**Background**

Vegetable growers with a few hectares still set out pot and plug seedlings by hand on raised beds. They buy their machines from farm machinery dealers, who also repair them and want standard spare parts. They need a walk-behind vegetable transplanter that plants one row per pass and that one person drives and feeds by hand. It is a middle-priced machine.

**Goals**

- Plant at least 40 seedlings a minute at about 350 mm spacing.
- Offer at least four spacings, from under 300 to over 400 mm.
- Plant 30 to 70 mm deep, in steps of 10 mm or less, and follow the bed's height unaided.
- Take plugs up to 40 mm across and 100 g, and press the soil home.
- Let the operator look away from feeding for 5 seconds.
- Travel between fields at 3 to 5 km/h, and reverse.

**Constraints**

- Beds are 150 to 250 mm high, with furrows 950 to 1,000 mm apart. Each bed takes two rows, at least 220 mm apart, planted there and back.
- Fields slope up to 5 degrees across the rows, and plants must still stand upright. The parked machine must hold on 10 degrees.
- Five seedling trays of 590 x 300 mm and 4 kg each ride along.
- Mass is under 170 kg without trays. The machine fits a trailer bed of 2,200 x 1,400 mm at the furrow settings above.
- It works all day in mud and rain, far from mains power.
- Moving drive parts within reach are guarded.
- Volume is 500 a year. The maker is a welding and machining shop for farm machinery. Tooling money is short, so special moulds and dies are for parts that stock and folded sheet can't make. Assembly is by hand.

## Design

**What the bed and the operator ask for**

The loaded machine weighs about 170 kg, or 1,670 N, with roughly two thirds on the rear wheels. In soft soil I take 250 N of rolling resistance. A 10 degree climb adds 290 N. That makes 540 N at the tyres.

At 50 plants a minute a seedling is due every 1.2 s. The operator therefore needs a store of plants, not a single chute.

**Straddling a bed off centre**

Four wheels run in the furrows and the body passes over the bed. Two rows there and back mean that the row must lie beside the bed's middle. The beak stands 52 mm left of the body's centre, and the right wheel stands further out than the left. With furrows 950 to 1,000 mm apart, the rows come 300 to 250 mm apart.

A body at a fixed height would be cheaper, but uneven beds would use up the whole 40 mm depth band. So each rear wheel hangs on a chain case, 341.5 mm between its shafts, that swings about the axle. The front wheels stay on simple pinned legs. They take up only the bed's general height.

**One engine, a solid axle and two clutches**

A battery for 300 W over eight hours is 2.4 kWh. It is heavy, dear and needs a charger. A 1.8 kW petrol engine with its tank weighs about 12 kg and refuels in the field.

From 1,800 rpm, belt and gears reduce 63.5:1 to the axle in planting gear. The chain cases halve the speed again. On 380 mm tyres that gives 0.28 m/s, and transport gear gives 1.1 m/s.

The 540 N needs 540 x 0.19 / 2 = 51 N m at the axle. Transport gear offers 9.5 x 16.2 = 154 N m before losses, and the tyres slip near 110.

A differential would send the drive to whichever wheel spins in mud. I use a solid 17 mm hexagon axle and a dog clutch for each wheel. Squeezing a lever frees that wheel, and the machine turns round it. At slip its left half carries nearly 60%, or 66,000 / (0.188 x 17³) = 71 MPa in the plain section. A jammed wheel takes up to 240 N m before the belt slips, which gives 260 MPa. C45 yields in shear at 250 MPa or less, so the axle needs the 42CrMo4 of the wheel shafts. Fatigue at its 5 mm pin hole has to be worked out.

**Lifting and levelling**

With the cases level, the weight on the rear wheels asks for 1,110 N x 0.34 m = 380 N m. A 40 mm cylinder at 56 bar pushes 7.0 kN on a lever of at least 96 mm. I rate it at 640 N m.

A 32 mm cylinder turns the left case against the right one and levels the body. The left wheel carries nearly 60% of the rear load, so it needs about 220 N m. It is rated at 245. Both cylinders are single-acting, since the machine's weight returns them.

A roller on the bed and a depth lever with 15 notches both pull on one small beam at the lift valve. The sum sets the height, without electronics. The beak's tips reach 22 to 93 mm below the roller, in steps of about 5 mm.

**A beak that keeps step with the ground**

A beak on a vertical slide of 225 mm stroke, planting 70 mm deep, would be in the soil for 136 degrees of its cycle. Meanwhile the machine moves 128 mm, and the beak would tear a slot that long. I hang the beak's links on two swinging hangers instead. The 45 mm crank then gives the same stroke, but the beak is in the soil for only about 115 degrees and moves back about 75 mm meanwhile. Its tip stays within about 50 mm of ground at 341 mm spacing.

A second link keeps the beak upright. The nine pivots have two sealed, flanged bearings each, because plain bushes would wear in the grit. A one-turn clutch parks the beak at the top, and a one-way bearing holds it still in reverse.

**Eight cups over one opening**

A 12:24 chain and a 4:1 gearbox turn the table once in eight plants. The cup floors ride on a wire ring and fall open where it has a gap over the beak. At least six cups are always shut, which is 7.3 s of supply. Two leaning wheels then press the soil from both sides.

**What each family of pieces is made from**

- The gearbox halves are sand cast in ductile iron with 1.5 degrees of draft. The swing frame's bronze bushes run directly on their spigots.
- Gears are hobbed from 16MnCr5 and case hardened.
- The chain cases are pressed from 2 mm DC01 and seam welded, which keeps mud out. Their seats are bored after the bosses are welded in.
- Plates, links and levers are laser cut. Frames are sawn or bent from tube and powder coated.
- Moulds go to the console, cups, cup sleeves, funnel and press wheels, whose shapes sheet can't give. The hood is vacuum formed.

The racks stand on two 19 x 2 mm posts. Even with all 200 N of trays 96 mm ahead of them, the trays at rest bend them with only 19,200 / 824 = 23 MPa, a tenth of S235's yield point, which leaves room for jolts.

**Bought parts, cables and hoses**

Engine, pump, valve, cylinders, one-turn clutch, bevel gearbox, bearings, chains and tyres are bought. Dealers can get most of them anywhere.

Sheathed cables run along the frame tubes. Those to the beak and the left wheel, and the levelling hose, lie in loops for the full travel. The only circuit is the engine's ignition with its stop switch.

**Assembly and service**

The gears are stacked in the left gearbox half and the right half closes the box. The swing frame slides on the right spigot, the main frame is bolted and dowelled on, and the left axle tube follows. Then come the planting drive, front frame, engine, hydraulics, linkage, turntable, controls, wheel drives and racks.

Engine and pump slide together along their bed to take up the belt. Four spare sprockets are bolted to the front frame.

**Check against the brief**

*Rate and spacing:* met, with about 50 plants a minute at 341 mm. The five spacings are 256, 292, 341, 409 and 455 mm. Changing them also means a chain of 47 to 50 links. At 455 mm the tip sweeps about 75 mm of ground, so plants may stand loose there. This stays open: if a test shows it, a longer crank and a shorter beak arm must carry the tip further back.

*Depth:* met by geometry. How closely the lift follows the bed and the pressing of the soil are to be tested.

*Seedlings:* the narrowest passage above the jaws is 48 mm. Whether the jaw springs hold a 100 g plug as it drops in has to be worked out. Release from the jaws is to be tested.

*Looking away:* met, with 5.4 s even at 256 mm spacing and full speed.

*Travel:* met, at 4.0 km/h, with reverse.

*Beds and furrows:* met, but for deep planting in the lowest bed. With the front legs at their longest slant the front plates clear 287 mm. The track covers the furrows, and the rows are at least 250 mm apart. When it plants 70 mm deep in the lowest bed, the body tips back by about 4 degrees, and the plants with it. To keep them upright, the front legs need a shorter setting.

*Cross slope:* not met. Every bed still has to be tested at 5 degrees, and on the highest the lift falls short: with the body level, planting 30 mm deep there takes 87 mm of lift, plus 625 x tan 5° = 55 mm when the right wheel is downhill; its case gives 114 mm. The lift cylinder needs a longer stroke, for about 34 degrees. With the levelling cylinder also full out and the front legs at their longest slant, the centres of the two left tyres would then be 225 mm apart, and their radii add up to 335 mm. The present strokes already bring them to 277 mm at that slant, so the tyres can run into each other. So the stroke has to be worked out together with a stop that keeps them apart. The front legs would have to be re-pinned to different lengths at every turn, so the front tube needs a pivot at its middle instead.

*Parking:* not met. A slope of 10 degrees puts 8 N m on the parking wheel. The hold is to be tested. The pawl may only drop once the machine stands, and a squeezed steering lever frees its wheel. So with the belt slack or both levers squeezed, nothing stops a machine that rolls downhill. Each rear wheel needs a brake beyond its dog clutch, which also parks the machine; its size has to be worked out.

*Trays:* met, with three above in a width of 908 mm and one on each side in 327 mm.

*Mass:* estimated at 150 kg, 20 under the limit, without the brakes, beak guard and front pivot, to be weighed with them.

*Trailer:* met, at most 1,920 mm long and 1,225 mm wide.

*All-day work:* the tank holds under a litre, so it needs refills. Consumption is to be tested, and so are the belt and planting chain, open below, in mud and rain.

*Guards:* not met. Belt and chains are mostly covered above and on their outer sides; reach through the gaps and from below is to be tested. The beak itself stays open. It can crush a hand or foot and needs a fixed guard that lets the planted row pass. Gaps that admit a finger to belt or chains must be closed.

*Tooling:* not shown. Beside the parts named above, the jaws need a press tool, and the rim halves and the turntable need spinning forms. *Price:* not shown. Tools and machine have to be costed before release.

**To do next**

None of this is in the model below yet, and all five hold up its release:

1. Brake both rear wheels.
2. Guard the beak and close the gaps.
3. Lengthen the lift stroke and add the stop that keeps the left tyres apart, both before the slope test.
4. Pivot the front tube, also before that test, and give the front legs a shorter setting.
5. Make the axle of 42CrMo4.

design.py (build123d, millimetres) builds the pieces and their assembly, and ends with product, the parts list, where each made piece names the folder of its shop programs. Its other words: bodies: what moves as one, the first standing still; joins: how the copies of a body hold; joints: a tree, each at 0 in the pose drawn; stops: copies that meet at the end of a range; loops: pins that close a linkage; couples: gears, screws, belts and cables; followers: pushed along until they touch; rolls: how it runs on the floor; springs: their two ends; cables: drawn only; order: each copy with the way it comes from, and how far; show: about six seconds of the product at work; along: threaded on before the wire is fixed; carries: the load of its use; yearly: how many are made in a year; spec: the ratings, loads, sizes and flows of such a product; drives: what moves each axis; tools: tool points with their payload; tolerances: datums, sizes and fits that matter, by piece. Part 1 of 6:

FILE: design.py
"""One-row walk-behind vegetable transplanter with an eight-cup turntable. x to the right, y forward, z up."""
import math
from collections import namedtuple
from contextlib import contextmanager
from functools import cache

from build123d import *


# ---------------------------------------------------------------- sizes
# A pair of numbers is (y, z) in the side view. A turned profile is its first z, then (diameter, end z) for each step.

# Running gear
TYRE_R, TYRE_W, TYRE_LUGS = 190, 100, 11  # 4.00-7
RIM_R, RIM_DEPTH, RIM_T, RIM_LIP = 89, 36, 3, 106  # bead seat of the 7 inch rim standard
HUB_BOLT_R, RIM_BOLT_R = 40, 68
AXLE = (330, 345)
CASE_L, CASE_TOP_R, CASE_END_R, CASE_SEAM, CASE_T = 341.5, 42, 60, 9, 2  # the length suits a chain of 72 links
CASE_DEPTH, CASE_DEEP = 22, 32
CASE_X = {-1: -470, 1: 490}  # the seams: the left wheel runs inboard of its case, the right one outboard
WHEEL_OFFSET, BOSS_D, NECK_FACE, NECK_BOLT_R = 90, 56, 44, 31.5
DOG_AT, HUB_PIN_AT, QUILL_END = 7, 58, 300  # from the seam
CLUTCH_TRAVEL, BELL_PIVOT, BELL_ARM, BELL_SWING, ROD_END = 5.6, (-14, 55), 14, 26, 44
DOG_FLANK = 10  # degrees: the torque takes the friction off the dog, and is too weak to throw it out
SHELF_TAB, SHELF_T = 60, 5
CLAMP_X, CLAMP_TURN = {-1: -292, 1: 358}, {-1: -90, 1: 90}
AXLE_ENDS = (-308, 334)
TRACK_RANGE = {-1: (-50, 110), 1: (-44, 116)}
LIFT_RANGE, ROLL_RANGE = (-20, 25), (-28, 36)
CASE_STOP = -38  # lift and roll together: here the left case meets a stop on the frame, which keeps its tyre off the lower rack
BLOCK, BLOCK_L, BLOCK_MITRE, BLOCK_R, BLOCK_ANGLE = 15, 35, 35, 71, 150  # the stop block, of square bar, and where its face begins as seen from the axle
STOP_ARM_X, STOP_ARM_T, STOP_ARM_R, STOP_NOSE = -87, 8, 79, 15  # the arm passes over the frame's bolts, and inside the cross tube and its flange
OUTER_TUBE, INNER_TUBE, TUBE_TURN = (38, 2.6, 4), (32, 3, 4), -16  # side, wall, corner
OUTER_END = {-1: 330, 1: 380}
INNER_L, TRACK_SLOT, SLOT_DEPTH = 268, (68, 228), 1.9  # a groove, so that the tube stays closed against twisting
CROSS_D, CROSS_WALL, CROSS_R, CROSS_ANGLE = 27, 5, 100, 191
ARM_T, ARM_X, END_PLATE_X = 6, (113, 141, 372), -329
LIFT_X, LIFT_ARM, LIFT_ANCHOR, LIFT_EYE_W = 130, (105, 172), (262, 590), 21
ROLL_X, ROLL_ARM, ROLL_ANCHOR = -322.5, (70, 91), (580, 440)  # the levelling cylinder lies in the plane of the end plate
FORK_W, EYE_L, CLEVIS_D = 30, 14, 12  # the levelling cylinder has a fork at each end
FRONT_BAR, FRONT_BAR_D, FRONT_BAR_END = (728, 246), 34, 280
FRONT_INNER_D, FRONT_INNER_L, FRONT_PIN_X = 27, 320, {-1: -160, 1: 240}
UPRIGHT_OUT = 20  # a second hole, so far outboard, pins each slider with its leg upright, for a high ridge
LEG, LEG_X, LEG_ANGLE, LEG_TOP, LEG_HOLES = 22, {-1: -296, 1: 518}, 230, 88, 4
FRONT_R, FRONT_W = 145, 56

# Gearbox: module 2 gears on 17 hexagon shafts; places on the box itself are measured from the axle
MODULE, BACKLASH, HEX, HEX_HOLE, STACK = 2, 0.18, 17, 17.2, 23.5
PINION_Z, WHEEL_Z, LOW_Z, HIGH_Z, SLIDER_Z, IDLER_Z = 17, 57, 45, 25, 37, 19
GEAR_W, PINION_W, WHEEL_W, GEAR_HUB = 10, 16, 14, 26
BOX_WALL, BOX_INSIDE, BOX_FACE, BOX_FLANGE, BOX_LIP, BOX_DRAFT = 6, 50, 66, 10, 14, 1.5
BOX_ROOM, BOX_NOSE, SPIGOT_D, SPIGOT_END = 63.5, 44.5, 50, 96
RACE_X = 48  # inner faces of the bearings
RAIL, FRONT_PADS = (44, 133), ((58, 8), (122, 72))
REAR_PADS, FRAME_DOWELS = ((-47, 37), (-50, 62), (-47, 87)), ((-48, -16), (-36, 112))  # the dowels take the lift cylinder's 8.8 kN in shear
DETENT_X, DETENT_D, DETENT_BALL = 115.5, 4, 5
SUMP_PORT, FILLER_PORT = (10, -51), (10, 120)
SUCTION_HOSE, RETURN_HOSE, NIPPLE_L = (10, 16), (6, 10), 22  # bore and outside of the push-on hoses
BELT_X, CHAIN_X, FEED_CHAIN_X, RETURN_SPRING_X = -94, 86, 48, -113
CHAIN_PITCH, ROLLER_D, SPROCKET_T, SPROCKET_BORE = 12.7, 8.51, 6, 30  # chain ISO 606 08B
SMALL_Z, CRANK_Z, LARGE_Z, BEVEL_RATIO = 12, 23, 24, 4
CHANGE_Z, FITTED_Z, CHANGE_FLATS = (9, 10, 12, 14, 16), 12, 12  # plants 455, 409, 341, 292 and 256 apart, on 47, 47, 48, 49 and 50 links
SLIPPER, SLIPPER_D, SLIPPER_L, SLIPPER_SLOT, SPARES = (235, 475.8), 18, 22, (448, 478), (478, 305)  # the slot takes up 0.55 of a link
PARK_PAWL, PARK_ARM, PARK_SWING = (250, 449), 60, 14  # on a slope of 15 degrees the pawl holds 11 N m, in any gear and in neutral
PARK_R, PARK_NOTCHES, PARK_NOTCH = 32, 10, (8, 5)

# Engine and main clutch
ENGINE, ENGINE_BASE = (658, 375), 274
COUPLING, PUMP_X, PUMP_EAR, PUMP_SPIGOT, PUMP_FOOT, PUMP_FOOT_Y = (30, 35), -148, 38, 32, -170, (-26, 32)  # the pump runs whenever the engine does
ENGINE_FEET = [(x, y) for x in (-36, 50) for y in (-66, 36)]
ENGINE_SET = (-3, 12)  # engine and pump slide so far along the bed, to take up the belt
ENGINE_PULLEY_R, INPUT_PULLEY_R, BELT_H, BELT_KEEPER = 26, 60, 8, (612, 344)
TENSION, TENSION_ARM, TENSION_ANGLE, TENSION_SWING, IDLER_R = (558, 422), 74, 38, 32, 22
SLEEVE_TRAVEL, SPRING_STOP_H = 6, 11  # the sheath stands on a spring: of the lever's 14.6 of wire the arm takes 11, and the wire carries 127 to 175 N however the belt has stretched
CABLE_TAIL, SPRING_TAIL, SPRING_ANCHOR, GUARD_X, GUARD_BOLTS = (19, 6.5), (-32, 3), (547, 270), -129, ((-100, 660), (-100, 745))
GUARD_T, CHAIN_GUARD_X, CHAIN_GUARD_Z, BELT_ROOF = 2, 103, 489, ((420, 547), (690, 482))
GUARD_REAR, GUARD_SCREW, GUARD_STAYS = 387, (6, 12), ((425, 377), (402, 577))  # the belt guard's rear end is screwed to a post on the front frame and a boss on the top cover
HOOD_X, HOOD_REAR, HOOD_SLOPE = -50, (483, 536), 10
HOOD_L, HOOD_W, HOOD_H, HOOD_T, HOOD_BOLTS, HOOD_CAP = 290, 220, 39.5, 2.1, ((20, 140), (66, 140)), (15, 62)
SHIELD_T, SHIELD_GAP = 1.5, 10.5  # the heat shield, and the air between it and the hood

# Frame
FRAME_T, FRAME_X, FRAME_Z, FRAME_D, FRAME_WALL = 6, 160, 573, 25.4, 4
BEAM, FRONT_BEAM_Y, REAR_BEAM_Y, BEAM_HALF = (30, 4, 5), 215, 85, 178
FRAME_KNEES, FRAME_END, FRAME_BEND = ((-385, FRAME_Z), (-520, 620)), (-735, 822), 60
TIE, TIE_ALONG = (20, 2, 3), 70

# Handlebar and console
HANDLE_X, BAR_D, BAR_WALL, BAR = 86, 22.2, 2.3, (-763, 860)
BAR_HALF, BAR_CORNER, BAR_END, BAR_BEND = 158, (246, -831, 865), (235, -1040, 831), 52
GRIP_L, GRIP_D = 126, 28
LEVER_AXIS, LOBE_X, GATE_X, HANDLE_PLATE_X = (-772, 812), 76, {-1: -76, 1: 70}, {-1: 2, 1: 174}
LEVER_RANGE, MAIN_ANGLE, PLANT_ANGLE, GATE_ANGLE, GATE_HINGE = (106, 162), 162, 146, 19, (24, 18)
CONSOLE_TILT, CONSOLE_RIM, CONSOLE_R, CONSOLE_T, CONSOLE_HALF = 45, 40, 88, 2.5, 147
CONSOLE_BOSS, PANEL = (129, 58), ((82, 50), (22, 77))
GATE_RIM = (3, 1.2)  # width and height of the bead round each gate
CHOKE_X, SWITCH_X, KNOB_ALONG = -16, 15, 37
STEER_PIVOT, STEER_ROLL, STEER_SWING, STEER_W = (-14, -21), 17, 16, 14
STEER_CABLE, BRACKET_BACK, BRACKET_T = 22, -37, 2
MAIN_PIN, MAIN_WIRE, PARK_WIRE = (60, 41), 14, 28  # the clutch cable's pin on the main lever ends 6 degrees past centre
THROTTLE_AT, THROTTLE_ROLL, THROTTLE_ANGLE = -48, 18, 18
STARTER, STARTER_LEAN, STARTER_TURN = (280, -846, 906), 8, -74

# Planting mechanism
CRANK, CRANK_R, LINK_FRONT, LINK_REAR, LINK_GAP = (139, 430), 45, 100, 250, 70
HANGER_L, HANGER_EYES, HANGER_T, LINK_T, LINK_PLATE_T, LINK_SPACER = 150, ((-20, -35), (-80, -35)), 6, 8, 8, 5
LINK_BOSS_D, LINK_EYE_R, LINK_FOOT, LINK_STACK = 36, 24, 3, 30  # each pivot has two flanged bearings, LINK_STACK over both
CAM_BASE, CAM_LIFT, CAM_TIMING, FOLLOWER_ARM, FOLLOWER_CABLE, FOLLOWER_T = 24, 10, (168, 198, 282, 322), 50, 32, 10
BEAK_X, DECK_HALF, DECK_DROP, JAW_HINGE, JAW_DROP = -52, 45, 32, (38, -20), 32
JAW_L, JAW_R, JAW_TIP_R, JAW_T, JAW_SWING, JAW_SPRING_Y = 120, 33, 6, 1.2, 15, 64  # the tips go 22 to 93 below the sensor roller
PAWL, PAWL_ARM, PAWL_SWING, CHAIN_GUARD_BOLTS = (82, 465), 48, 9, ((200, 510), (250, 510))

# Turntable
TABLE_Y, TABLE_Z, TABLE_R, TABLE_T, TABLE_SKIRT = -287, 700, 175, 2.5, 11
CUPS, CUP_R, CUP_START, CUP_HOLE, CUP_EAR, CUP_EAR_ANGLE = 8, 127, 11, 76, 48.5, 50
CUP_H, CUP_BELOW, SLEEVE_H, SLEEVE_MOUTH = 65, 34, 160, 96
FLOOR_HINGE, FLOOR_T, FLOOR_DROP = (32.5, -28), 1.5, 75
RING_D, RING_FROM, RING_TO, RING_POSTS = 6, 155, 449.5, (-12, 12, 168, 192)
FEEDER_T, BEVEL_BOX, BEVEL_SET, TABLE_BOLT_R = 6, 66, 2, 28  # slots let the bevel gearbox move BEVEL_SET either way, to set its chain

# Press wheels, ridge sensor and stand
PRESS_PIVOT, PRESS_HALF, PRESS_Z, PRESS_Y, PRESS_TILT, PRESS_SWING = (-25, 395), 85, 268, -412, 35, 10
PRESS_SHOULDER, PRESS_THREAD, PRESS_TUBE_D, PRESS_CHEEK_T = (16, 30), (12, 18), 24, 8  # the frame swings on a shoulder screw ISO 7379
PRESS_REAR, PRESS_BAR_Z, PRESS_NOSE, PRESS_D = -580, 330, -365, 12
PRESS_R, PRESS_SMALL_R, PRESS_W, PRESS_T = 90, 78, 55, 3.5
SCRAPER_Y, SCRAPER_SLOPE, SCRAPER_BOLTS = -533, 14, (32, 60)
HANGER_X, HANGER_ANGLE, HANGER_LUG, PRESS_DROP = -52, 81, 9, 18
SENSOR_PIVOT, SENSOR_L, SENSOR_ANGLE, SENSOR_SWING, SENSOR_R, SENSOR_W = (125, 362), 200, 248, 42, 30, 110  # it swings past both end notches of the depth lever
STAND_FOOT, STAND_FOOT_X, STAND_D = (-122, 15), (112, 262), 22.2  # 4 clear of the ground, until the body is let down on it
STAND_PIVOT, STAND_SWING, STAND_T = (-170, 420), 105, 8  # the foot stands past centre, so its load presses the stand on its stop
STAND_SEAM, STAND_SKEW = (-110, 384, 470), 12  # the pivot's lug is welded on askew, so that the leg swings out past the press wheel

# Levers and their common pivot
CHEEK_T, PIVOT_L, STOP_R, STOP_D, CABLE_R = 4, 24, 22, 6, 14
WELDED_EYE, CYLINDER_EYE = 8.6, 12.5  # holes that welding may put 0.2 out of line; a lever runs on its tube alone
POST_EYE = 12.2
ROD_D, DISC_H = 8, 1  # DISC_H: a disc spring as it is pressed
STOP_H, STOP_T, JAW_STOP_GAP = 8, 6, 20  # where a cable's sheath ends
SELECTOR, SELECTOR_SWING, SELECTOR_ARM = (-75, 610), 20, 68
DEPTH, DEPTH_GATE_Z, DEPTH_STEPS, DEPTH_PITCH, DEPTH_L, DEPTH_CABLE = (138, 505), 625, 15, 8, 205, 26
FREE_X, LEVER_PLATE_TAIL, FREE_KINK = 79, 52, -34
COVER_X, COVER_Y, COVER_T, COVER_BOLTS, VALVE, VALVE_BOLTS = (-110, 45), (200, 440), 2.5, (-85, 0), (-30, 295), (-25, 25)
SPOOL_PIN, SPOOL_TRAVEL, BEAM_ARMS = 77, 8, (-18, 54)  # the spool moves by 3/4 of the sensor's cable and 1/4 of the depth lever's
LEVEL_SPINDLE = (-22, -36)  # on the valve's left side: the lever that leans the machine across a slope

# Racks
RACK_Z, RACK_HALF, RACK_Y, RACK_RISE, RACK_D, WIRE_D = 820, 458, (44, 490), 54, 8, 6
WIRE_X, WIRE_Y, WIRE_RISE, TOP_WIRE_HALF = (75, 225, 381), (0, 622), 26, 407
STAY_X = 83
LOW_Z_RACK, LOW_OUTER, LOW_Y, LOW_RISE = 620, 512, (8, 408), 52
LOW_WIRE_X, LOW_WIRE_Y, LOW_WIRE_RISE = (253, 442), (-90, 552), 32
CHANNEL, CHANNEL_Y, SOCKET_TOP, POST_D, POST_TIE_Z = (25, 16, 2.5), (22, 496), 700, 19, 632


# ---------------------------------------------------------------- geometry
RIGHT, LEFT, FRONT, REAR, ABOVE, BELOW = (1, 0, 0), (-1, 0, 0), (0, 1, 0), (0, -1, 0), (0, 0, 1), (0, 0, -1)


def polar(r, angle, at=(0, 0)):
    return (at[0] + r * math.cos(math.radians(angle)), at[1] + r * math.sin(math.radians(angle)))


def heading(a, b):
    return math.degrees(math.atan2(b[1] - a[1], b[0] - a[0]))


def plus(a, b, k=1):
    return tuple(p + k * q for p, q in zip(a, b))


def side(s, x, at=(0, 0), turn=0):
    """A place in the side view: Z points along s * x, and X lies at turn from forward."""
    return Location(Plane((x, *at), x_dir=(0, *polar(1, turn)), z_dir=(s, 0, 0)))


def aim(start, end, x_dir=None):
    """A place at start whose Z points to end."""
    return Location(Plane(start, x_dir=x_dir, z_dir=Vector(end) - Vector(start)))


def point(place, *at):
    return tuple((place * Pos(*at)).position)


def way(place, *along):
    return plus(point(place, *along), point(place, 0, 0, 0), -1)


def around(*circles):
    """The face inside a band that runs anticlockwise round circles (x, y, r); a negative r is a hollow corner."""
    normals = [heading(a, b) - math.degrees(math.acos((a[2] - b[2]) / math.dist(a[:2], b[:2]))) for a, b in zip(circles, circles[1:] + circles[:1])]
    edges = []
    for k, (x, y, r) in enumerate(circles):
        start, end, after = normals[k - 1], normals[k], circles[(k + 1) % len(circles)]
        middle = start + ((end - start) % 360 if r > 0 else -((start - end) % 360)) / 2
        edges += [Edge.make_three_point_arc(*(polar(r, a, (x, y)) for a in (start, middle, end))), Edge.make_line(polar(r, end, (x, y)), polar(after[2], end, after))]
    return Face(Wire(edges))


def route(points, radii, closed=False):
    """Straights and bends through points; radii is one bend radius, or one for each point."""
    points = [Vector(p) for p in points]
    radii = radii if isinstance(radii, (list, tuple)) else [radii] * len(points)
    corners = []
    for k, (p, r) in enumerate(zip(points, radii)):
        if not r or not closed and k in (0, len(points) - 1):
            corners.append([p])
            continue
        a, b = (points[k - 1] - p).normalized(), (points[(k + 1) % len(points)] - p).normalized()
        half = math.radians(a.get_angle(b)) / 2
        corners.append([p + a * (r / math.tan(half)), p + (a + b).normalized() * (r / math.sin(half) - r), p + b * (r / math.tan(half))])
    edges = []
    for k, corner in enumerate(corners):
        edges += [Edge.make_three_point_arc(*corner)] if len(corner) == 3 else []
        after = corners[(k + 1) % len(corners)][0]
        if (closed or k + 1 < len(corners)) and (after - corner[-1]).length > 1e-6:
            edges.append(Edge.make_line(corner[-1], after))
    return edges


def outline(*corners):
    """The face inside corners (x, y) or (x, y, radius)."""
    return Face(Wire(route([c[:2] for c in corners], [c[2] if len(c) > 2 else 0 for c in corners], closed=True)))


def oblong(x0, y0, x1, y1, r=0):
    return outline((x0, y0, r), (x1, y0, r), (x1, y1, r), (x0, y1, r))


def square(size, r, turn=0):
    return oblong(-size / 2, -size / 2, size / 2, size / 2, r).rotate(Axis.Z, turn)


def hexagon(flats):
    return outline(*(polar(flats / math.sqrt(3), 60 * k) for k in range(6)))


def disc(d, at=(0, 0)):
    return Face(Wire.make_circle(d / 2, Plane((*at, 0))))


def arc_slot(centre, r, width, start, end):
    arcs = [[polar(q, a, centre) for a in (start, (start + end) / 2, end)] for q in (r + width / 2, r - width / 2)]
    caps = [polar(width / 2, a + t, polar(r, a, centre)) for a, t in ((end, 90), (start, -90))]
    return Face(Wire([Edge.make_three_point_arc(*p) for p in (arcs[0], (arcs[0][2], caps[0], arcs[1][2]), arcs[1][::-1], (arcs[1][0], caps[1], arcs[0][0]))]))


def strip(points, t, r):
    """The section of a bent sheet: points on one face, the thickness to their left, inside radius r."""
    turns = [0, *((heading(b, c) - heading(a, b) + 180) % 360 - 180 for a, b, c in zip(points, points[1:], points[2:])), 0]
    ways = [heading(*points[:2]), *(heading(a, b) for a, b in zip(points, points[1:]))]
    near = [(*p, 0 if not a else r + t * (a > 0)) for p, a in zip(points, turns)]
    far = [(*polar(t / math.cos(math.radians(a / 2)), w + a / 2 + 90, p), 0 if not a else r + t * (a < 0)) for p, a, w in zip(points, turns, ways)]
    return outline(*near, *far[::-1])


def stepped(profile, edge, inside=False):
    """The (radius, z) line of a turned profile, with its outside corners chamfered."""
    starts, steps, line = [profile[0], *(z for _, z in profile[1:])], profile[1:], []
    for k, (d, z1) in enumerate(steps):
        beside = [steps[j][0] if 0 <= j < len(steps) else None for j in (k - 1, k + 1)]
        cut = [0 if not d else edge if n is None else min(edge, abs(n - d) / 4) if (n > d) == inside else 0 for n in beside]
        sign = 1 if inside else -1
        ends = [(d / 2 + sign * cut[0], starts[k]), (d / 2, starts[k] + cut[0]), (d / 2, z1 - cut[1]), (d / 2 + sign * cut[1], z1)]
        line += [p for j, p in enumerate(ends) if j == 0 or p != ends[j - 1]]
    return line


def gear_face(teeth):
    """Involute teeth of 20 degrees; the first one stands on X."""
    pitch = MODULE * teeth / 2
    base, root = pitch * math.cos(math.radians(20)), pitch - 1.25 * MODULE
    involute = lambda r: math.degrees(math.tan(a := math.acos(min(base / r, 1))) - a)
    half = lambda r: math.degrees((math.pi * MODULE / 2 - BACKLASH) / (2 * pitch)) + involute(pitch) - involute(r)
    low, edges = root + 0.55 * MODULE, []
    for k in range(teeth):
        a, step = 360 * k / teeth, 360 / teeth
        up, down = ([polar(r, a + s * half(r)) for r in (low, pitch, pitch + MODULE)] for s in (-1, 1))
        fall, rise = ([polar(root + h * MODULE, a + step / 2 + s * math.degrees(w * MODULE / root)) for h, w in ((0.1, 0.42), (0, 0.22))] for s in (-1, 1))
        edges += [Edge.make_three_point_arc(*up), Edge.make_line(up[2], down[2]), Edge.make_three_point_arc(*down[::-1]), Edge.make_three_point_arc(down[0], *fall),
                  Edge.make_line(fall[1], rise[1]), Edge.make_three_point_arc(*rise[::-1], polar(low, a + step - half(low)))]
    return Face(Wire(edges))


def pitch_r(teeth):
    return CHAIN_PITCH / 2 / math.sin(math.pi / teeth)


def sprocket_face(teeth):
    r, seat, edges = pitch_r(teeth), ROLLER_D / 2 + 0.1, []
    for k in range(teeth):
        a, step = 360 * k / teeth, 360 / teeth
        bed = [polar(seat, a + 180 + t, polar(r, a)) for t in (62, 0, -62)]
        tips = [polar(r + 4, a + step * f) for f in (0.44, 0.5, 0.56)]
        edges += [Edge.make_three_point_arc(*bed), Edge.make_line(bed[2], tips[0]), Edge.make_three_point_arc(*tips), Edge.make_line(tips[2], polar(seat, a + step + 242, polar(r, a + step)))]
    return Face(Wire(edges))


# ---------------------------------------------------------------- features, each added to the open BuildPart
ADD, CUT, KEEP = Mode.ADD, Mode.SUBTRACT, Mode.INTERSECT
ACROSS = Plane.YZ  # a side view, extruded to the right
ALONG = Plane.XZ  # a view from behind, extruded to the rear


def pad(faces, z0, z1, mode=ADD, on=Plane.XY, draft=0):
    for face in faces if isinstance(faces, list) else [faces]:
        face = face if (face.normal_at().Z > 0) == (z1 > z0) else -face
        extrude(on.offset(z0) * face, amount=abs(z1 - z0), taper=draft, mode=mode)


def holes(d, places, z0=-1, z1=30, on=Plane.XY):
    pad([disc(d, p) for p in places], z0, z1, CUT, on)


def cross_hole(d, z, length=60):
    holes(d, [(0, z)], -length, length, ACROSS)


def spin(*section, mode=ADD):
    """A body of revolution about Z, from a face or from corners (r, z) and (r, z, radius)."""
    revolve(Plane.XZ * (section[0] if len(section) == 1 else outline(*section)), Axis.Z, mode=mode)


def turn(outer, inner=None, edge=0.5, mode=ADD):
    bore = stepped(inner, edge, True) if inner else [(0, outer[0]), (0, outer[-1][1])]
    spin(*stepped(outer, edge), *bore[::-1], mode=mode)


def rod(edges, d, wall=0):
    start = Plane(edges[0] @ 0, z_dir=edges[0] % 0)
    sweep(Face(Wire.make_circle(d / 2, start), [Wire.make_circle(d / 2 - wall, start)] if wall else []), Wire(edges), is_frenet=False)


def rim_of(faces):
    """The edges round a patch of faces."""
    return [e for f in faces for e in f.edges() if sum(e in g.edges() for g in faces) == 1]


def is_crease(edge, faces):
    normals = [f.normal_at(edge @ 0.5) for f in faces if edge in f.edges()]
    return normals[0].dot(normals[-1]) < 0.98


def box_tube(section, length):
    size, wall, r = section
    pad(square(size, r), 0, length)
    pad(square(size - 2 * wall, r - wall), 0, length, CUT)


def round_tube(d, wall, length):
    pad(disc(d), 0, length)
    pad(disc(d - 2 * wall), 0, length, CUT)


# ---------------------------------------------------------------- places worked out from the sizes
def meshed(teeth, angle, at, other_teeth, other_at, teeth_on=0):
    """The angle of the gear at other_at that meshes with the one at at."""
    line = heading(at, other_at)
    return line + 180 - (180 - teeth * (line - angle) - 360 * teeth_on) / other_teeth


CASE_ANGLE = 180 + math.degrees(math.asin((AXLE[1] - TYRE_R) / CASE_L))
WHEEL = polar(CASE_L, CASE_ANGLE, AXLE)
CROSS, LIFT_PIN, ROLL_PIN = polar(CROSS_R, CROSS_ANGLE), polar(*LIFT_ARM), polar(*ROLL_ARM)
STOP_X = {s: CASE_X[s] - s * (NECK_FACE + TRACK_SLOT[0] - TRACK_RANGE[s][0]) for s in (-1, 1)}
HUB_END, BOSS_HOLE = SPIGOT_END + 6, BOSS_D + 0.2
CROSS_BOLTS = [polar(27, CROSS_ANGLE + a, CROSS) for a in (-90, 90)]
LEG_L = (FRONT_BAR[1] - FRONT_R) / -math.sin(math.radians(LEG_ANGLE))
FRONT_WHEEL = polar(LEG_L, LEG_ANGLE, FRONT_BAR)

STAGE, FIRST_STAGE = MODULE * (PINION_Z + WHEEL_Z) / 2, MODULE * (PINION_Z + LOW_Z) / 2
THIRD, SECOND = (0, STAGE), (STAGE, STAGE)
INPUT = polar(FIRST_STAGE, 45, SECOND)
IDLER_FAR, IDLER_NEAR = MODULE * (SLIDER_Z + IDLER_Z) / 2, MODULE * (PINION_Z + IDLER_Z) / 2
IDLER = polar(IDLER_FAR, 45 + math.degrees(math.acos((FIRST_STAGE**2 + IDLER_FAR**2 - IDLER_NEAR**2) / (2 * FIRST_STAGE * IDLER_FAR))), SECOND)
DETENT_PADS = (IDLER, plus(INPUT, plus(INPUT, IDLER, -1)))
DETENT = side(1, BOX_FACE, plus(AXLE, RAIL), heading(RAIL, INPUT))
THIRD_TURN = meshed(WHEEL_Z, 0, (0, 0), PINION_Z, THIRD)
SECOND_TURN = meshed(WHEEL_Z, THIRD_TURN, THIRD, PINION_Z, SECOND, 11)
INPUT_TURN = meshed(LOW_Z, SECOND_TURN, SECOND, PINION_Z, INPUT, 10)
IDLER_TURN = meshed(SLIDER_Z, SECOND_TURN, SECOND, IDLER_Z, IDLER)
FLANGE_R = BOX_WALL + 8
FLANGE_BOLTS = [*(polar(BOX_ROOM + FLANGE_R, a) for a in (180, 245, 315)), *(polar(BOX_NOSE + FLANGE_R, a, INPUT) for a in (-35, 35, 100)), *(polar(BOX_ROOM + FLANGE_R, a, THIRD) for a in (110, 175))]
FLANGE_DOWELS = [polar(BOX_ROOM + FLANGE_R, 212), polar(BOX_NOSE + FLANGE_R, 0, INPUT)]
INPUT_AT, THIRD_AT = plus(AXLE, INPUT), plus(AXLE, THIRD)
FRAME_OUT = BOX_FACE + FRAME_T
IDLER_AT = polar(TENSION_ARM, TENSION_ANGLE)
PUMP_BOLTS = [plus(ENGINE, (s * PUMP_EAR, 0)) for s in (-1, 1)]
PUMP_FEET = [(PUMP_FOOT, ENGINE[0] + y) for y in PUMP_FOOT_Y]
SPRING_ENDS = (plus(TENSION, SPRING_TAIL), SPRING_ANCHOR)
HOOD = Pos(HOOD_X, *HOOD_REAR) * Rot(-HOOD_SLOPE, 0, 0)

CRANK_PIN = polar(CRANK_R, -90, CRANK)
LINK_ANGLE = 180 - math.degrees(math.asin(CRANK_R / LINK_FRONT))
FULCRUM, BEAK = polar(LINK_FRONT, LINK_ANGLE, CRANK_PIN), polar(LINK_FRONT + LINK_REAR, LINK_ANGLE, CRANK_PIN)
LOWER_FULCRUM, LOWER_BEAK = plus(FULCRUM, (0, -LINK_GAP)), plus(BEAK, (0, -LINK_GAP))
HANGER_FEET = [plus(FULCRUM, eye) for eye in HANGER_EYES]
HANGER_HEADS = [plus(foot, (0, HANGER_L)) for foot in HANGER_FEET]
PAD_X = -FRAME_OUT - LINK_PLATE_T  # outer face of the link pad
HANGER_LINK_X = PAD_X - LINK_SPACER - 0.5 - HANGER_T  # outer face of the hangers
PLATE_X = HANGER_LINK_X - LINK_SPACER - 0.5  # inner face of crank, coupler plate and carrier
LINK_X = PLATE_X - LINK_PLATE_T - LINK_FOOT - LINK_STACK / 2  # middle of the long links' bearings
DECK = Pos(BEAK_X, BEAK[0], BEAK[1] - DECK_DROP)
FOLLOWER = plus(CRANK, (FOLLOWER_ARM, CAM_BASE + 11))
FOLLOWER_SWING = math.degrees(math.asin(CAM_LIFT / FOLLOWER_ARM))

FEEDER_Z = FRAME_Z + FRAME_D / 2
BEVEL = (TABLE_Y, FEEDER_Z + FEEDER_T + BEVEL_BOX / 2)
RING_Z = TABLE_Z - CUP_BELOW - 0.5 - FLOOR_T - RING_D / 2
CUP_PLACES = [Pos(0, TABLE_Y, TABLE_Z) * Rot(0, 0, CUP_START + 360 * k / CUPS) * Pos(CUP_R, 0, 0) for k in range(CUPS)]
CUP_BOLTS = [polar(CUP_EAR, CUP_EAR_ANGLE + a) for a in (0, 180)]
TABLE_BOLTS = [polar(TABLE_BOLT_R, 45 + 90 * k) for k in range(4)]
BEVEL_BOLTS = [(x, y) for x in (-24, 24) for y in (-20, 20)]

FRAME_END_X = {s: HANDLE_PLATE_X[s] + s * (CHEEK_T + FRAME_D / 2) for s in (-1, 1)}
FRAME_SLOPE = heading(FRAME_KNEES[1], FRAME_END)
TIE_AT = polar((FRAME_D + TIE[0]) / 2, FRAME_SLOPE - 90, polar(TIE_ALONG, FRAME_SLOPE, FRAME_KNEES[1]))
FREE = polar(TIE[0] / 2 + LEVER_PLATE_TAIL, FRAME_SLOPE + 90, TIE_AT)
REAR_BEAM_Z = FRAME_Z - (FRAME_D + BEAM[0]) / 2
BEAM_TOP = FRAME_Z + BEAM[0] / 2
CONSOLE = Pos(HANDLE_X, *LEVER_AXIS) * Rot(CONSOLE_TILT, 0, 0)
BAR_IN_CONSOLE = polar(math.dist(BAR, LEVER_AXIS), heading(LEVER_AXIS, BAR) - CONSOLE_TILT)
CONSOLE_TAB_Z = BAR_IN_CONSOLE[1] + BAR_D / 2
PANEL_PLACE = Pos(0, *polar(KNOB_ALONG, heading(*PANEL), PANEL[0])) * Rot(heading(*PANEL[::-1]), 0, 0)
STAND_LUG = Pos(FRAME_OUT, STAND_SEAM[0], 0) * Rot(0, 0, STAND_SKEW) * Pos(-FRAME_OUT, -STAND_SEAM[0], 0)
STAND_ANGLE = heading(STAND_PIVOT, STAND_FOOT) % 360
PRESS_KNEE, PRESS_ANGLE = (-165, PRESS_Z), 228
HANGER_EYE = (PRESS_REAR, PRESS_BAR_Z + 16)
TIE_IN_ROD = polar(math.dist(HANGER_EYE, TIE_AT), heading(HANGER_EYE, TIE_AT) - HANGER_ANGLE)
HANGER_TAB_AT = TIE_IN_ROD[0] + (TIE[0] / 2 - TIE[2]) * sum(abs(v) for v in polar(1, HANGER_ANGLE - FRAME_SLOPE)) + TIE[2]
HANGER = side(1, HANGER_X, HANGER_EYE, HANGER_ANGLE)
DEPTH_SWING = math.degrees(math.atan((DEPTH_STEPS - 1) / 2 * DEPTH_PITCH / (DEPTH_GATE_Z - DEPTH[1])))
RAIL_TOP = RACK_Z - RACK_D / 2


def grip_place(s):
    """On the bar where the grip begins: X runs back along the grip."""
    corner, end = (Vector(HANDLE_X + s * p[0], *p[1:]) for p in (BAR_CORNER, BAR_END))
    back = (end - corner).normalized()
    return Location(Plane(end - back * (GRIP_L - 4), x_dir=back, z_dir=Vector(0, 0, 1) - back * back.Z))


def press_place(s):
    """On the press frame's side rod: Z runs out along the stub axle, Y down the wheel's face."""
    out = polar(1, -PRESS_TILT)
    return Location(Plane((BEAK_X + s * PRESS_HALF, PRESS_Y, PRESS_Z), x_dir=(0, -s, 0), z_dir=(s * out[0], 0, out[1])))


NECKS = {s: side(-s, CASE_X[s], AXLE, TUBE_TURN) for s in (-1, 1)}
CASES = {s: side(-s, CASE_X[s], AXLE, CASE_ANGLE) for s in (-1, 1)}  # Z inboard, X to the wheel
QUILLS = {s: side(-s, CASE_X[s], AXLE) for s in (-1, 1)}
WHEELS = {s: side(1, CASE_X[s], WHEEL) for s in (-1, 1)}
CLUTCH_ENDS = {-1: side(-1, CASE_X[-1], AXLE, CASE_ANGLE), 1: side(-1, CASE_X[1], WHEEL, CASE_ANGLE - 180)}  # Z along the push rod, X to the cable
SHELVES = {s: CLUTCH_ENDS[s] * Pos(BELL_PIVOT[0], -28, BELL_PIVOT[1]) * Rot(-90, 0, 0) for s in (-1, 1)}
STEERS = {s: grip_place(s) * Rot(-s * STEER_ROLL, 0, 0) for s in (-1, 1)}

# A lever turns on a bolt that a nut locks in a fixed plate, or on a post or shoulder screw; Z points from that plate to the lever.
Pivot = namedtuple("Pivot", "place plate")
PIVOTS = {
    "main lever": Pivot(side(1, HANDLE_PLATE_X[-1], LEVER_AXIS, MAIN_ANGLE), CHEEK_T),
    "planting lever": Pivot(side(-1, HANDLE_PLATE_X[1], LEVER_AXIS, PLANT_ANGLE), CHEEK_T),
    "selector": Pivot(side(-1, -FRAME_X - FRAME_D / 2 - CHEEK_T, SELECTOR, 90), CHEEK_T),
    "free lever": Pivot(side(1, FREE_X, FREE, FRAME_SLOPE + 90 - SELECTOR_SWING), CHEEK_T),
    "stand": Pivot(STAND_LUG * side(1, FRAME_OUT, STAND_PIVOT, STAND_ANGLE), FRAME_T),
    "sensor arm": Pivot(side(1, -BOX_FACE, SENSOR_PIVOT, SENSOR_ANGLE), FRAME_T),
    "press arm": Pivot(side(-1, BOX_FACE, PRESS_PIVOT, PRESS_ANGLE), FRAME_T),
    "cam follower": Pivot(side(1, -BOX_FACE, FOLLOWER), FRAME_T),
    "tension arm": Pivot(side(-1, -FRAME_OUT, TENSION), FRAME_T),
    "pawl": Pivot(side(1, FRAME_OUT, PAWL), FRAME_T),
    "parking pawl": Pivot(side(-1, -FRAME_OUT, PARK_PAWL), FRAME_T),
    "left bell crank": Pivot(SHELVES[-1], SHELF_T),
    "right bell crank": Pivot(SHELVES[1], SHELF_T),
    "depth lever": Pivot(side(1, FRAME_OUT, DEPTH, 90), FRAME_T),
}
AT = {name: pivot.place for name, pivot in PIVOTS.items()}
GATE = AT["planting lever"] * Pos(GATE_HINGE[0], -8, GATE_HINGE[1]) * Rot(-90, 0, 0)


# ---------------------------------------------------------------- gearbox
def box_outline(grow):
    return around((0, 0, BOX_ROOM + grow), (*INPUT, BOX_NOSE + grow), (*THIRD, BOX_ROOM + grow))


SMALL_SEAT, AXLE_SEAT, SEAL_SEAT = 34.98, 46.98, 35  # for 6202 and 6005 bearings, and a 25 x 35 shaft seal
SEAL_DEPTH, SMALL_DEPTH, AXLE_DEPTH, SHAFT_WAY, SLEEVE_WAY, RAIL_BORE = 7, 11, 12, 26, 28, 10
RAIL_SEAL, FRAME_DOWEL_HOLE = (16, 4), 9.98
FLANGE_HOLE, DOWEL_HOLE = {-1: 6.6, 1: 6}, {-1: 5.98, 1: 6.05}
DOWEL_POSITION = 0.04  # the dowels are pressed into the left half and slide in the right; their holes are reamed in one set-up with the seats
BOX_PADS = [*REAR_PADS, *FRAME_DOWELS, *FRONT_PADS, *DETENT_PADS, RAIL, SUMP_PORT, FILLER_PORT]


@cache
def gearbox_room(print_l=20):
    """What the sand core leaves free; its print reaches past the joint face."""
    with BuildPart() as part:
        pad(box_outline(print_l * math.tan(math.radians(BOX_DRAFT))), -print_l, BOX_INSIDE, draft=BOX_DRAFT)
        fillet(part.edges().group_by(Axis.Z)[-1], 3)
    return part.part


@cache
def gearbox_casting(stock=0):
    """The right half before it is bored; stock lies on the faces that are milled."""
    outside = BOX_INSIDE + BOX_WALL
    with BuildPart() as part:
        pad(box_outline(BOX_WALL), 0, outside, draft=BOX_DRAFT)
        fillet(part.edges().group_by(Axis.Z)[-1], 4)
        pad(box_outline(BOX_WALL + BOX_LIP + 0.03 * stock), -stock, BOX_FLANGE, draft=BOX_DRAFT)
        pad([disc(44, p) for p in (THIRD, SECOND, INPUT)] + [disc(25 if p == RAIL else 19, p) for p in BOX_PADS] + [disc(62)], outside - 3, BOX_FACE + stock, draft=2)
        fillet([e for f in part.faces().filter_by(Plane.XY) for w in f.inner_wires() for e in w.edges()], 2)
        pad(disc(SPIGOT_D + 2.6 * stock), BOX_FACE, SPIGOT_END + stock, draft=BOX_DRAFT * bool(stock))
        add(gearbox_room(), mode=CUT)
    return part.part


def gearbox_half(s):
    with BuildPart() as part:
        add(gearbox_casting())
        holes(SMALL_SEAT, (THIRD, SECOND, INPUT), RACE_X, RACE_X + SMALL_DEPTH)
        holes(AXLE_SEAT, [(0, 0)], RACE_X, RACE_X + AXLE_DEPTH)
        holes(SEAL_SEAT, [(0, 0)], RACE_X, RACE_X + AXLE_DEPTH + 0.5)
        holes(SLEEVE_WAY, [(0, 0)], RACE_X, SPIGOT_END)
        holes(SEAL_SEAT, [(0, 0)], SPIGOT_END - SEAL_DEPTH, SPIGOT_END)
        holes(SHAFT_WAY, (THIRD, SECOND, INPUT), RACE_X, RACE_X + SMALL_DEPTH + 1)
        holes(SHAFT_WAY, [THIRD] if s > 0 else [THIRD, INPUT], RACE_X, BOX_FACE)
        holes(RAIL_BORE, [RAIL] if s > 0 else [RAIL, IDLER], RACE_X, BOX_FACE)
        holes(RAIL_SEAL[0], [RAIL], BOX_FACE - RAIL_SEAL[1], BOX_FACE)
        holes(8, [*REAR_PADS, *FRONT_PADS, *(DETENT_PADS if s > 0 else [])], RACE_X, BOX_FACE)
        holes(FRAME_DOWEL_HOLE, FRAME_DOWELS, RACE_X, BOX_FACE)
        holes(12, (SUMP_PORT, FILLER_PORT), RACE_X, BOX_FACE)
        holes(FLANGE_HOLE[s], FLANGE_BOLTS, -1, BOX_FLANGE)
        holes(DOWEL_HOLE[s], FLANGE_DOWELS, -1, BOX_FLANGE)
        if s < 0:
            mirror(about=Plane.XY, mode=Mode.REPLACE)
    return part.part


def make_right_gearbox_half():
    return gearbox_half(1)


def make_left_gearbox_half():
    return gearbox_half(-1)


JOURNAL = 15.01
SHAFT_ENDS = {"input": (-103, 59), "second": (-59, 59), "third": (-103, 88.5)}
PULLEY_PIN_X, HUB_SEAT, HUB_PIN = -76, 16, 8
CHANGE_X, PARK_HUB_X = CHAIN_X - SPROCKET_T / 2, SHAFT_ENDS["third"][0] + HUB_SEAT + 8
THIRD_BORE = (SHAFT_ENDS["third"][0], (0, 70), (6, SHAFT_ENDS["third"][1]))


def journals(name):
    start, end = SHAFT_ENDS[name]
    shoulder = RACE_X if name == "input" else 2 * STACK
    return (start, (JOURNAL, -shoulder), (21, shoulder), (JOURNAL, end))


def gearbox_shaft(name, bore=None):
    turn(journals(name), bore)
    pad(hexagon(HEX), -110, 110, KEEP)


def make_input_shaft():
    with BuildPart() as part:
        gearbox_shaft("input")
        cross_hole(4.98, PULLEY_PIN_X)
    return part.part


def make_second_shaft():
    with BuildPart() as part:
        gearbox_shaft("second")
    return part.part


def make_third_shaft():
    with BuildPart() as part:
        gearbox_shaft("third", THIRD_BORE)
        cross_hole(4.98, PARK_HUB_X - HUB_PIN)
        pad([oblong(-9, s * CHANGE_FLATS / 2, 9, s * 9) for s in (-1, 1)], CHANGE_X, SHAFT_ENDS["third"][1], CUT)
    return part.part


AXLE_PIN_X = STACK / 2


def make_axle():
    with BuildPart() as part:
        pad(hexagon(HEX), *AXLE_ENDS)
        holes(4.98, [(0, -AXLE_PIN_X)], -20, 20, ALONG)
    return part.part


def tip_d(teeth):
    return MODULE * (teeth + 2)


def gear_blank(teeth, width):
    return (0, (tip_d(teeth), width), (GEAR_HUB, STACK))


def gear(teeth, width):
    with BuildPart() as part:
        pad(gear_face(teeth), 0, width)
        pad(disc(GEAR_HUB), width, STACK)
        turn(gear_blank(teeth, width), mode=KEEP)
        pad(hexagon(HEX_HOLE), 0, STACK, CUT)
    return part.part


def make_pinion():
    return gear(PINION_Z, PINION_W)


def make_gear_wheel():
    return gear(WHEEL_Z, WHEEL_W)


def make_planting_gear():
    return gear(LOW_Z, GEAR_W)


def make_transport_gear():
    return gear(HIGH_Z, GEAR_W)


def make_reverse_gear():
    return gear(SLIDER_Z, GEAR_W)


SLIDER_BLANK = (-STACK, (tip_d(PINION_Z), GEAR_W - STACK), (GEAR_HUB, STACK - GEAR_W), (tip_d(SLIDER_Z), STACK))


def make_sliding_gear():
    with BuildPart() as part:
        pad(gear_face(PINION_Z), -STACK, GEAR_W - STACK)
        pad(disc(GEAR_HUB), GEAR_W - STACK, STACK - GEAR_W)
        pad(gear_face(SLIDER_Z), STACK - GEAR_W, STACK)
        turn(SLIDER_BLANK, mode=KEEP)
        pad(hexagon(HEX_HOLE), -STACK, STACK, CUT)
    return part.part


IDLER_BLANK = ((0, (tip_d(IDLER_Z), GEAR_W), (18, GEAR_W + 2.8)), (0, (12, GEAR_W + 2.8)))


def make_reverse_idler():
    with BuildPart() as part:
        pad(gear_face(IDLER_Z), 0, GEAR_W)
        pad(disc(GEAR_HUB), GEAR_W, STACK)
        turn(*IDLER_BLANK, mode=KEEP)
    return part.part


def turned(outer, inner=None, edge=0.5):
    with BuildPart() as part:
        turn(outer, inner, edge)
    return part.part


IDLER_PIN = ((-2.5, (16, 0), (9.94, 13), (10.03, 28)),)
GEAR_SPACER = ((0, (GEAR_HUB, STACK)), (0, (20, STACK)))
AXLE_SLEEVE = (2 * STACK, (29, RACE_X), (25.01, SPIGOT_END + 5))
AXLE_SEAL_SEAT, AXLE_SEAL_T = 22.5, 4
AXLE_SEAL_X = AXLE_SLEEVE[-1][1] - AXLE_SEAL_T
SHIFT_RAIL = ((-100, (9.95, 145)),)
FORK_L, FORK_T = math.dist(RAIL, INPUT), 2.5


def make_idler_pin():
    return turned(*IDLER_PIN)


def make_gear_spacer():
    with BuildPart() as part:
        turn(*GEAR_SPACER)
        holes(5.1, [(0, STACK / 2)], -20, 20, ALONG)
    return part.part


def make_axle_sleeve():
    with BuildPart() as part:
        turn(AXLE_SLEEVE, edge=0.3)
        pad(hexagon(HEX_HOLE), 0, AXLE_SEAL_X, CUT)
        holes(AXLE_SEAL_SEAT, [(0, 0)], AXLE_SEAL_X, AXLE_SEAL_X + AXLE_SEAL_T)
    return part.part


def make_axle_seal():
    """Turns with the axle, and shuts the gap between its hexagon and the sleeve."""
    return flat(disc(AXLE_SEAL_SEAT + 0.6), AXLE_SEAL_T, hexagon(HEX - 0.4))


def make_shift_rail():
    with BuildPart() as part:
        turn(*SHIFT_RAIL)
        cross_hole(3, SHIFT_RAIL[0][0] + 6)  # for the cable
        for k in range(-2, 3):  # transport, neutral, planting, neutral and reverse
            cross_hole(DETENT_D, DETENT_X + k * STACK / 2)
    return part.part


DETENT_WALL, DETENT_T = 7, 6


def make_detent_bracket():
    pads = [point(DETENT.inverse(), 0, *plus(AXLE, p))[:2] for p in DETENT_PADS]
    top = DETENT_X - BOX_FACE
    with BuildPart() as part:
        pad(strip([(DETENT_WALL, top + 11), (DETENT_WALL, 0), (130, 0)], DETENT_T, DETENT_T), -24, 24, on=ALONG)
        pad(outline((0, -12), (pads[0][0], -12, 40), (pads[1][0] + 12, pads[1][1] - 12, 8), (pads[1][0] + 12, pads[1][1] + 12, 8), (*plus(pads[0], (0, 14)), 30), (26, 12, 10), (0, 12)), 0, top + 11, KEEP)
        holes(9, pads, -1, DETENT_T)
        holes(8, [(0, top)], 0, 20, ACROSS)
    return part.part


def make_parking_wheel():
    width, depth = PARK_NOTCH
    notch = oblong(-width / 2, PARK_R - depth, width / 2, PARK_R + 2, 0.5)
    return flat(disc(2 * PARK_R), SPROCKET_T, (SPROCKET_BORE, [(0, 0)]), *(notch.rotate(Axis.Z, 360 * k / PARK_NOTCHES) for k in range(PARK_NOTCHES)))


def make_parking_pawl():
    reach, rim = plus(THIRD_AT, PARK_PAWL, -1)[0], THIRD_AT[1] + PARK_R - PARK_PAWL[1] + 0.3
    half, tip = PARK_NOTCH[0] / 2 - 0.7, rim - PARK_NOTCH[1]
    edge = outline((-11, -11, 10), (14, -11, 20), (50, rim), (reach - half, rim), (reach - half, tip, 0.8), (reach + half, tip, 0.8), (reach + half, rim + 12, 5), (10, rim + 14, 8), (6, PARK_ARM + 7, 4), (-PAWL_BACK, PARK_ARM + 7, 1), (-PAWL_BACK, 22, 20), (-11, 8, 10))
    return flat(edge, CHEEK_T, (POST_EYE, [(0, 0)]), (4, [(0, PARK_ARM)]))


def flat(face, t, *bores):
    """A flat piece; each of bores is (diameter, places), or a face that is cut out."""
    with BuildPart() as part:
        pad(face, 0, t)
        for bore in bores:
            holes(*bore) if isinstance(bore, tuple) else pad(bore, 0, t, CUT)
    return part.part

def slots(width, places, play):
    return [around((x, y - play, width / 2), (x, y + play, width / 2)) for x, y in places]


def make_fork_finger():
    return flat(around((0, 0, 9), (FORK_L - 35, 0, 6)), FORK_T, (10.1, [(0, 0)]))


def make_shift_fork():
    return flat(around((0, 0, 12), (FORK_L - 4, 0, 21)), FORK_T, (10.1, [(0, 0)]), around((FORK_L, 0, GEAR_HUB / 2 + 0.3), (FORK_L + 30, 0, GEAR_HUB / 2 + 0.3)))


# ---------------------------------------------------------------- swing frame and axle tubes
SWING_HUB = ((BOX_FACE + 0.5, (63, HUB_END)), (BOX_FACE + 0.5, (55, SPIGOT_END + 0.5), (30, HUB_END)))
CLAMP_BOSS = ((0, (16, 10)), (0, (8, 10)))
CROSS_ENDS = (END_PLATE_X + ARM_T, ARM_X[-1] + ARM_T)
RING_OUTER, RING_BUSH = 59.9, (60, 65)
EYE_SLEEVE = ((-EYE_L / 2, (22, EYE_L / 2)), (-EYE_L / 2, (CLEVIS_D + 0.2, EYE_L / 2)))


def make_swing_hub():
    return turned(*SWING_HUB)


def make_stop_arm():
    """The face of its nose lies along X."""
    hub = SWING_HUB[0][1][0]
    edge = around((0, 0, hub / 2 + 8), (BLOCK_R - 1, -6, -6), (STOP_ARM_R - 1, 1, 1), (STOP_ARM_R - 8, STOP_NOSE - 6, 6), (42, STOP_NOSE + 6, -6))
    return flat(edge, STOP_ARM_T, (hub + 0.3, [(0, 0)]))


BLOCK_HEEL = BLOCK * math.tan(math.radians(BLOCK_MITRE))


def make_stop_block():  # the mitre leaves room for a socket on the frame's bolts
    return flat(outline((0, 0), (BLOCK_L, 0), (BLOCK_L, BLOCK), (BLOCK_HEEL, BLOCK)), BLOCK)


def axle_tube_holes(s):
    """(turn about the tube, distance from its inner end) of the stop screw and the clamp screw."""
    return [(0, abs(STOP_X[s]) - HUB_END), (90, abs(CLAMP_X[s]) - HUB_END)]


def axle_tube(s):
    with BuildPart() as part:
        box_tube(OUTER_TUBE, OUTER_END[s] - HUB_END)
        for angle, z in axle_tube_holes(s):
            holes(9, [(0, z)], 0, 25, ACROSS.rotated((0, 0, angle)))
    return part.part


def make_right_axle_tube():
    return axle_tube(1)


def make_left_axle_tube():
    return axle_tube(-1)


def tube_window(section):
    return square(section[0] + 0.3, section[2], TUBE_TURN)


def make_swing_arm():
    return flat(around((0, 0, 34), (*LIFT_PIN, 15), (*CROSS, 21)), ARM_T, tube_window(OUTER_TUBE), (CROSS_D + 0.3, [CROSS]), (CYLINDER_EYE, [LIFT_PIN]), (22, FRAME_DOWELS[:1]))


def sawn_tube(d, wall, length, *bores):
    """A length of round tube; each of bores is (diameter, z, turn) of a hole right across it."""
    with BuildPart() as part:
        round_tube(d, wall, length)
        for bore, z, angle in bores:
            holes(bore, [(0, z)], -d, d, ACROSS.rotated((0, 0, angle)))
    return part.part


GUSSET, GUSSET_T = (44, 50), 4


def make_arm_gusset():
    return flat(outline((0, 0), (GUSSET[0], 0), (GUSSET[0], 6), (6, GUSSET[1]), (0, GUSSET[1])), GUSSET_T)


def make_cross_tube():
    return sawn_tube(CROSS_D, CROSS_WALL, CROSS_ENDS[1] - CROSS_ENDS[0] - 2)


def make_cross_flange():
    return flat(around((*CROSS_BOLTS[0], 12), (*CROSS, 20), (*CROSS_BOLTS[1], 12), (*CROSS, 20)), 10, (CROSS_D + 0.3, [CROSS]), (10, CROSS_BOLTS))


def make_end_plate():
    """Its arm runs under the levelling cylinder, and comes up into the fork."""
    y, z = anchor = plus(ROLL_ANCHOR, AXLE, -1)
    edge = around((0, 0, 43), (90, -40, -30), (y - 22, 42, 28), (*anchor, 18), (y - 52, 76, -20), (56, 62, -30), (0, 0, 43), (*CROSS_BOLTS[0], 13), (*CROSS_BOLTS[1], 13))
    return flat(edge, ARM_T, (RING_BUSH[1], [(0, 0)]), (10.5, CROSS_BOLTS), (EYE_SLEEVE[0][1][0] + 0.2, [anchor]))


def tube_ring(d):
    return flat(disc(d), 8, tube_window(OUTER_TUBE))


def make_tube_ring():
    return tube_ring(RING_OUTER)


def make_roll_arm():
    return flat(around((0, 0, 34), (*ROLL_PIN, 17)), ARM_T, tube_window(OUTER_TUBE), (EYE_SLEEVE[0][1][0] + 0.2, [ROLL_PIN]))


def make_eye_sleeve():  # welded on the side where it stands out of its plate
    return turned(*EYE_SLEEVE)


def make_clamp_boss():
    return turned(*CLAMP_BOSS)


def bent(points, d, radius, wall=0):
    with BuildPart() as part:
        rod(route(points, radius), d, wall)
    return part.part


CLAMP_HANDLE = ([(0, 0, 0), (0, 0, 52), (56, 0, 76)], 8, 12)


def make_clamp_handle():
    return bent(*CLAMP_HANDLE)


INNER_START, SLOT_W = NECK_FACE + 2, 8.4
SLOT_ENDS = [z + NECK_FACE - INNER_START + play for z, play in zip(TRACK_SLOT, (0.2, -0.2))]


def make_sliding_tube():
    with BuildPart() as part:
        box_tube(INNER_TUBE, INNER_L)
        pad(around(*((0, z, SLOT_W / 2) for z in SLOT_ENDS)), INNER_TUBE[0] / 2 - SLOT_DEPTH, 20, CUT, ACROSS)
    return part.part


NECK_BOLTS = [polar(NECK_BOLT_R, 90 * k) for k in range(4)]


def make_case_flange():
    return flat(disc(78), ARM_T, square(INNER_TUBE[0] + 0.3, INNER_TUBE[2]), (6.6, NECK_BOLTS))


# ---------------------------------------------------------------- chain cases and rear wheels
# Each shell's seats are bored after its bosses are welded in. The two shells are then lined up on mandrels and seam welded
# round the rim, painted without an oven, and filled with fluid grease through the plug.
CASE_FILLER, FILLER_HOLE = (130, 0), 14


def case_outline(grow):
    return around((0, 0, CASE_TOP_R + grow), (CASE_L, 0, CASE_END_R + grow))


@cache
def case_form(deep, inset):
    """A slab with the shell's bulge on it: its outside, or with inset = CASE_T its inside."""
    base = CASE_T - inset
    with BuildPart() as part:
        pad(case_outline(-0.916 * inset), base, CASE_DEEP + 2, draft=5)
        roof = [(45, deep - inset, 200 - inset), (190, CASE_DEPTH - inset, 200 + inset)] if deep > CASE_DEPTH else []
        pad(outline((-80, -5), (430, -5), (430, CASE_DEPTH - inset), *roof[::-1], (-80, deep - inset)), -90, 90, KEEP, ALONG)
        fillet(rim_of([f for f in part.faces() if f.normal_at().Z > 0.9]), 7 - inset)
        pad(case_outline(30), -12, base)
        fillet([e for f in part.faces().filter_by(Plane.XY) for w in f.inner_wires() for e in w.edges()], 3 + inset)
    return part.part


def case_shell(deep, *fillers):
    with BuildPart() as part:
        add(case_form(deep, 0))
        pad(case_outline(CASE_SEAM), 0, 40, KEEP)
        add(case_form(deep, CASE_T), mode=CUT)
        holes(BOSS_HOLE, [(0, 0), (CASE_L, 0)], 10, 40)
        holes(FILLER_HOLE, fillers, 10, 40)
    return part.part


def make_inner_shell():
    return case_shell(CASE_DEEP)


def make_outer_shell():
    return case_shell(CASE_DEPTH, CASE_FILLER)


CASE_SEAT = 46.98  # for 6005 and 6204 bearings
BEARING_BOSS, CRANK_BOSS = (((0, (BOSS_D, length)), (0, (40, 3), (CASE_SEAT, length))) for length in (25, 21))
FILLER_BOSS = ((0, (22, 10)), (0, (12, 10)))
ROD_SEAL = (19, 3)  # outside and width of the push rod's seal
SEAL_COVER = ((0, (CASE_SEAT + 0.07, 4)), (0, (ROD_SEAL[0], 4)))
CASE_NECK = ((18, (BOSS_D, CASE_DEEP), (76, NECK_FACE)), (18, (40, 21), (CASE_SEAT, NECK_FACE)))
CASE_SHAFT = (-32.5, (20.01, -15), (21.94, 9.2), (25.01, 33), (29.95, NECK_FACE), (20, 88))
CIRCLIP_GROOVE = (19, -30.3, -29)  # for a circlip DIN 471 20 x 1.2
CLUTCH_BORE = (CASE_SHAFT[0], (12, 40), (0, 88))
DOG_TOP = DOG_AT + 2
CLUTCH_HUB = ((-15, (28, -4), (SPROCKET_BORE - 0.1, 3), (36, DOG_TOP)), (-15, (22, DOG_TOP)))
PUSH_ROD = ((-ROD_END, (11.92, 13)),)
QUILL_SOCKET_L, DOG_W, DOG_FLOOR, DOG_SLOT = 28, 6.2, DOG_AT - 3.1, (DOG_AT + 0.1, DOG_AT + CLUTCH_TRAVEL + 0.4)
DOG_ROOT = 5.2
QUILL_SOCKET = (0, (25, QUILL_SOCKET_L))
WHEEL_HUB = (NECK_FACE, (36, 77), (100, WHEEL_OFFSET - RIM_T), (36, 93))
HUB_BOLTS, RIM_BOLTS = ([polar(r, a + 90 * k) for k in range(4)] for r, a in ((HUB_BOLT_R, 45), (RIM_BOLT_R, 0)))


def make_bearing_boss():
    return turned(*BEARING_BOSS)


def make_crank_boss():
    return turned(*CRANK_BOSS)


def make_filler_boss():
    return turned(*FILLER_BOSS)


def make_seal_cover():
    return turned(*SEAL_COVER, 0.3)


def make_case_neck():
    with BuildPart() as part:
        turn(*CASE_NECK)
        holes(6, NECK_BOLTS, CASE_DEEP, NECK_FACE)
    return part.part


def groove(root, z0, z1):
    spin((root / 2, z0), (root, z0), (root, z1), (root / 2, z1), mode=CUT)


def case_shaft(bore=None):
    """The hexagon carries the torque; the pin through its flats only keeps the hub on."""
    turn(CASE_SHAFT, bore)
    groove(*CIRCLIP_GROOVE)
    pad(Face(disc(30).outer_wire(), [hexagon(HEX).outer_wire()]), NECK_FACE, CASE_SHAFT[-1][1], CUT)
    holes(5.98, [(0, HUB_PIN_AT)], -20, 20, ALONG)


def make_plain_shaft():
    with BuildPart() as part:
        case_shaft()
        cross_hole(5.98, DOG_AT)
    return part.part


def make_clutch_shaft():
    with BuildPart() as part:
        case_shaft(CLUTCH_BORE)
        pad(around(*((0, z, DOG_W / 2) for z in DOG_SLOT)), -20, 20, CUT, ACROSS)
    return part.part
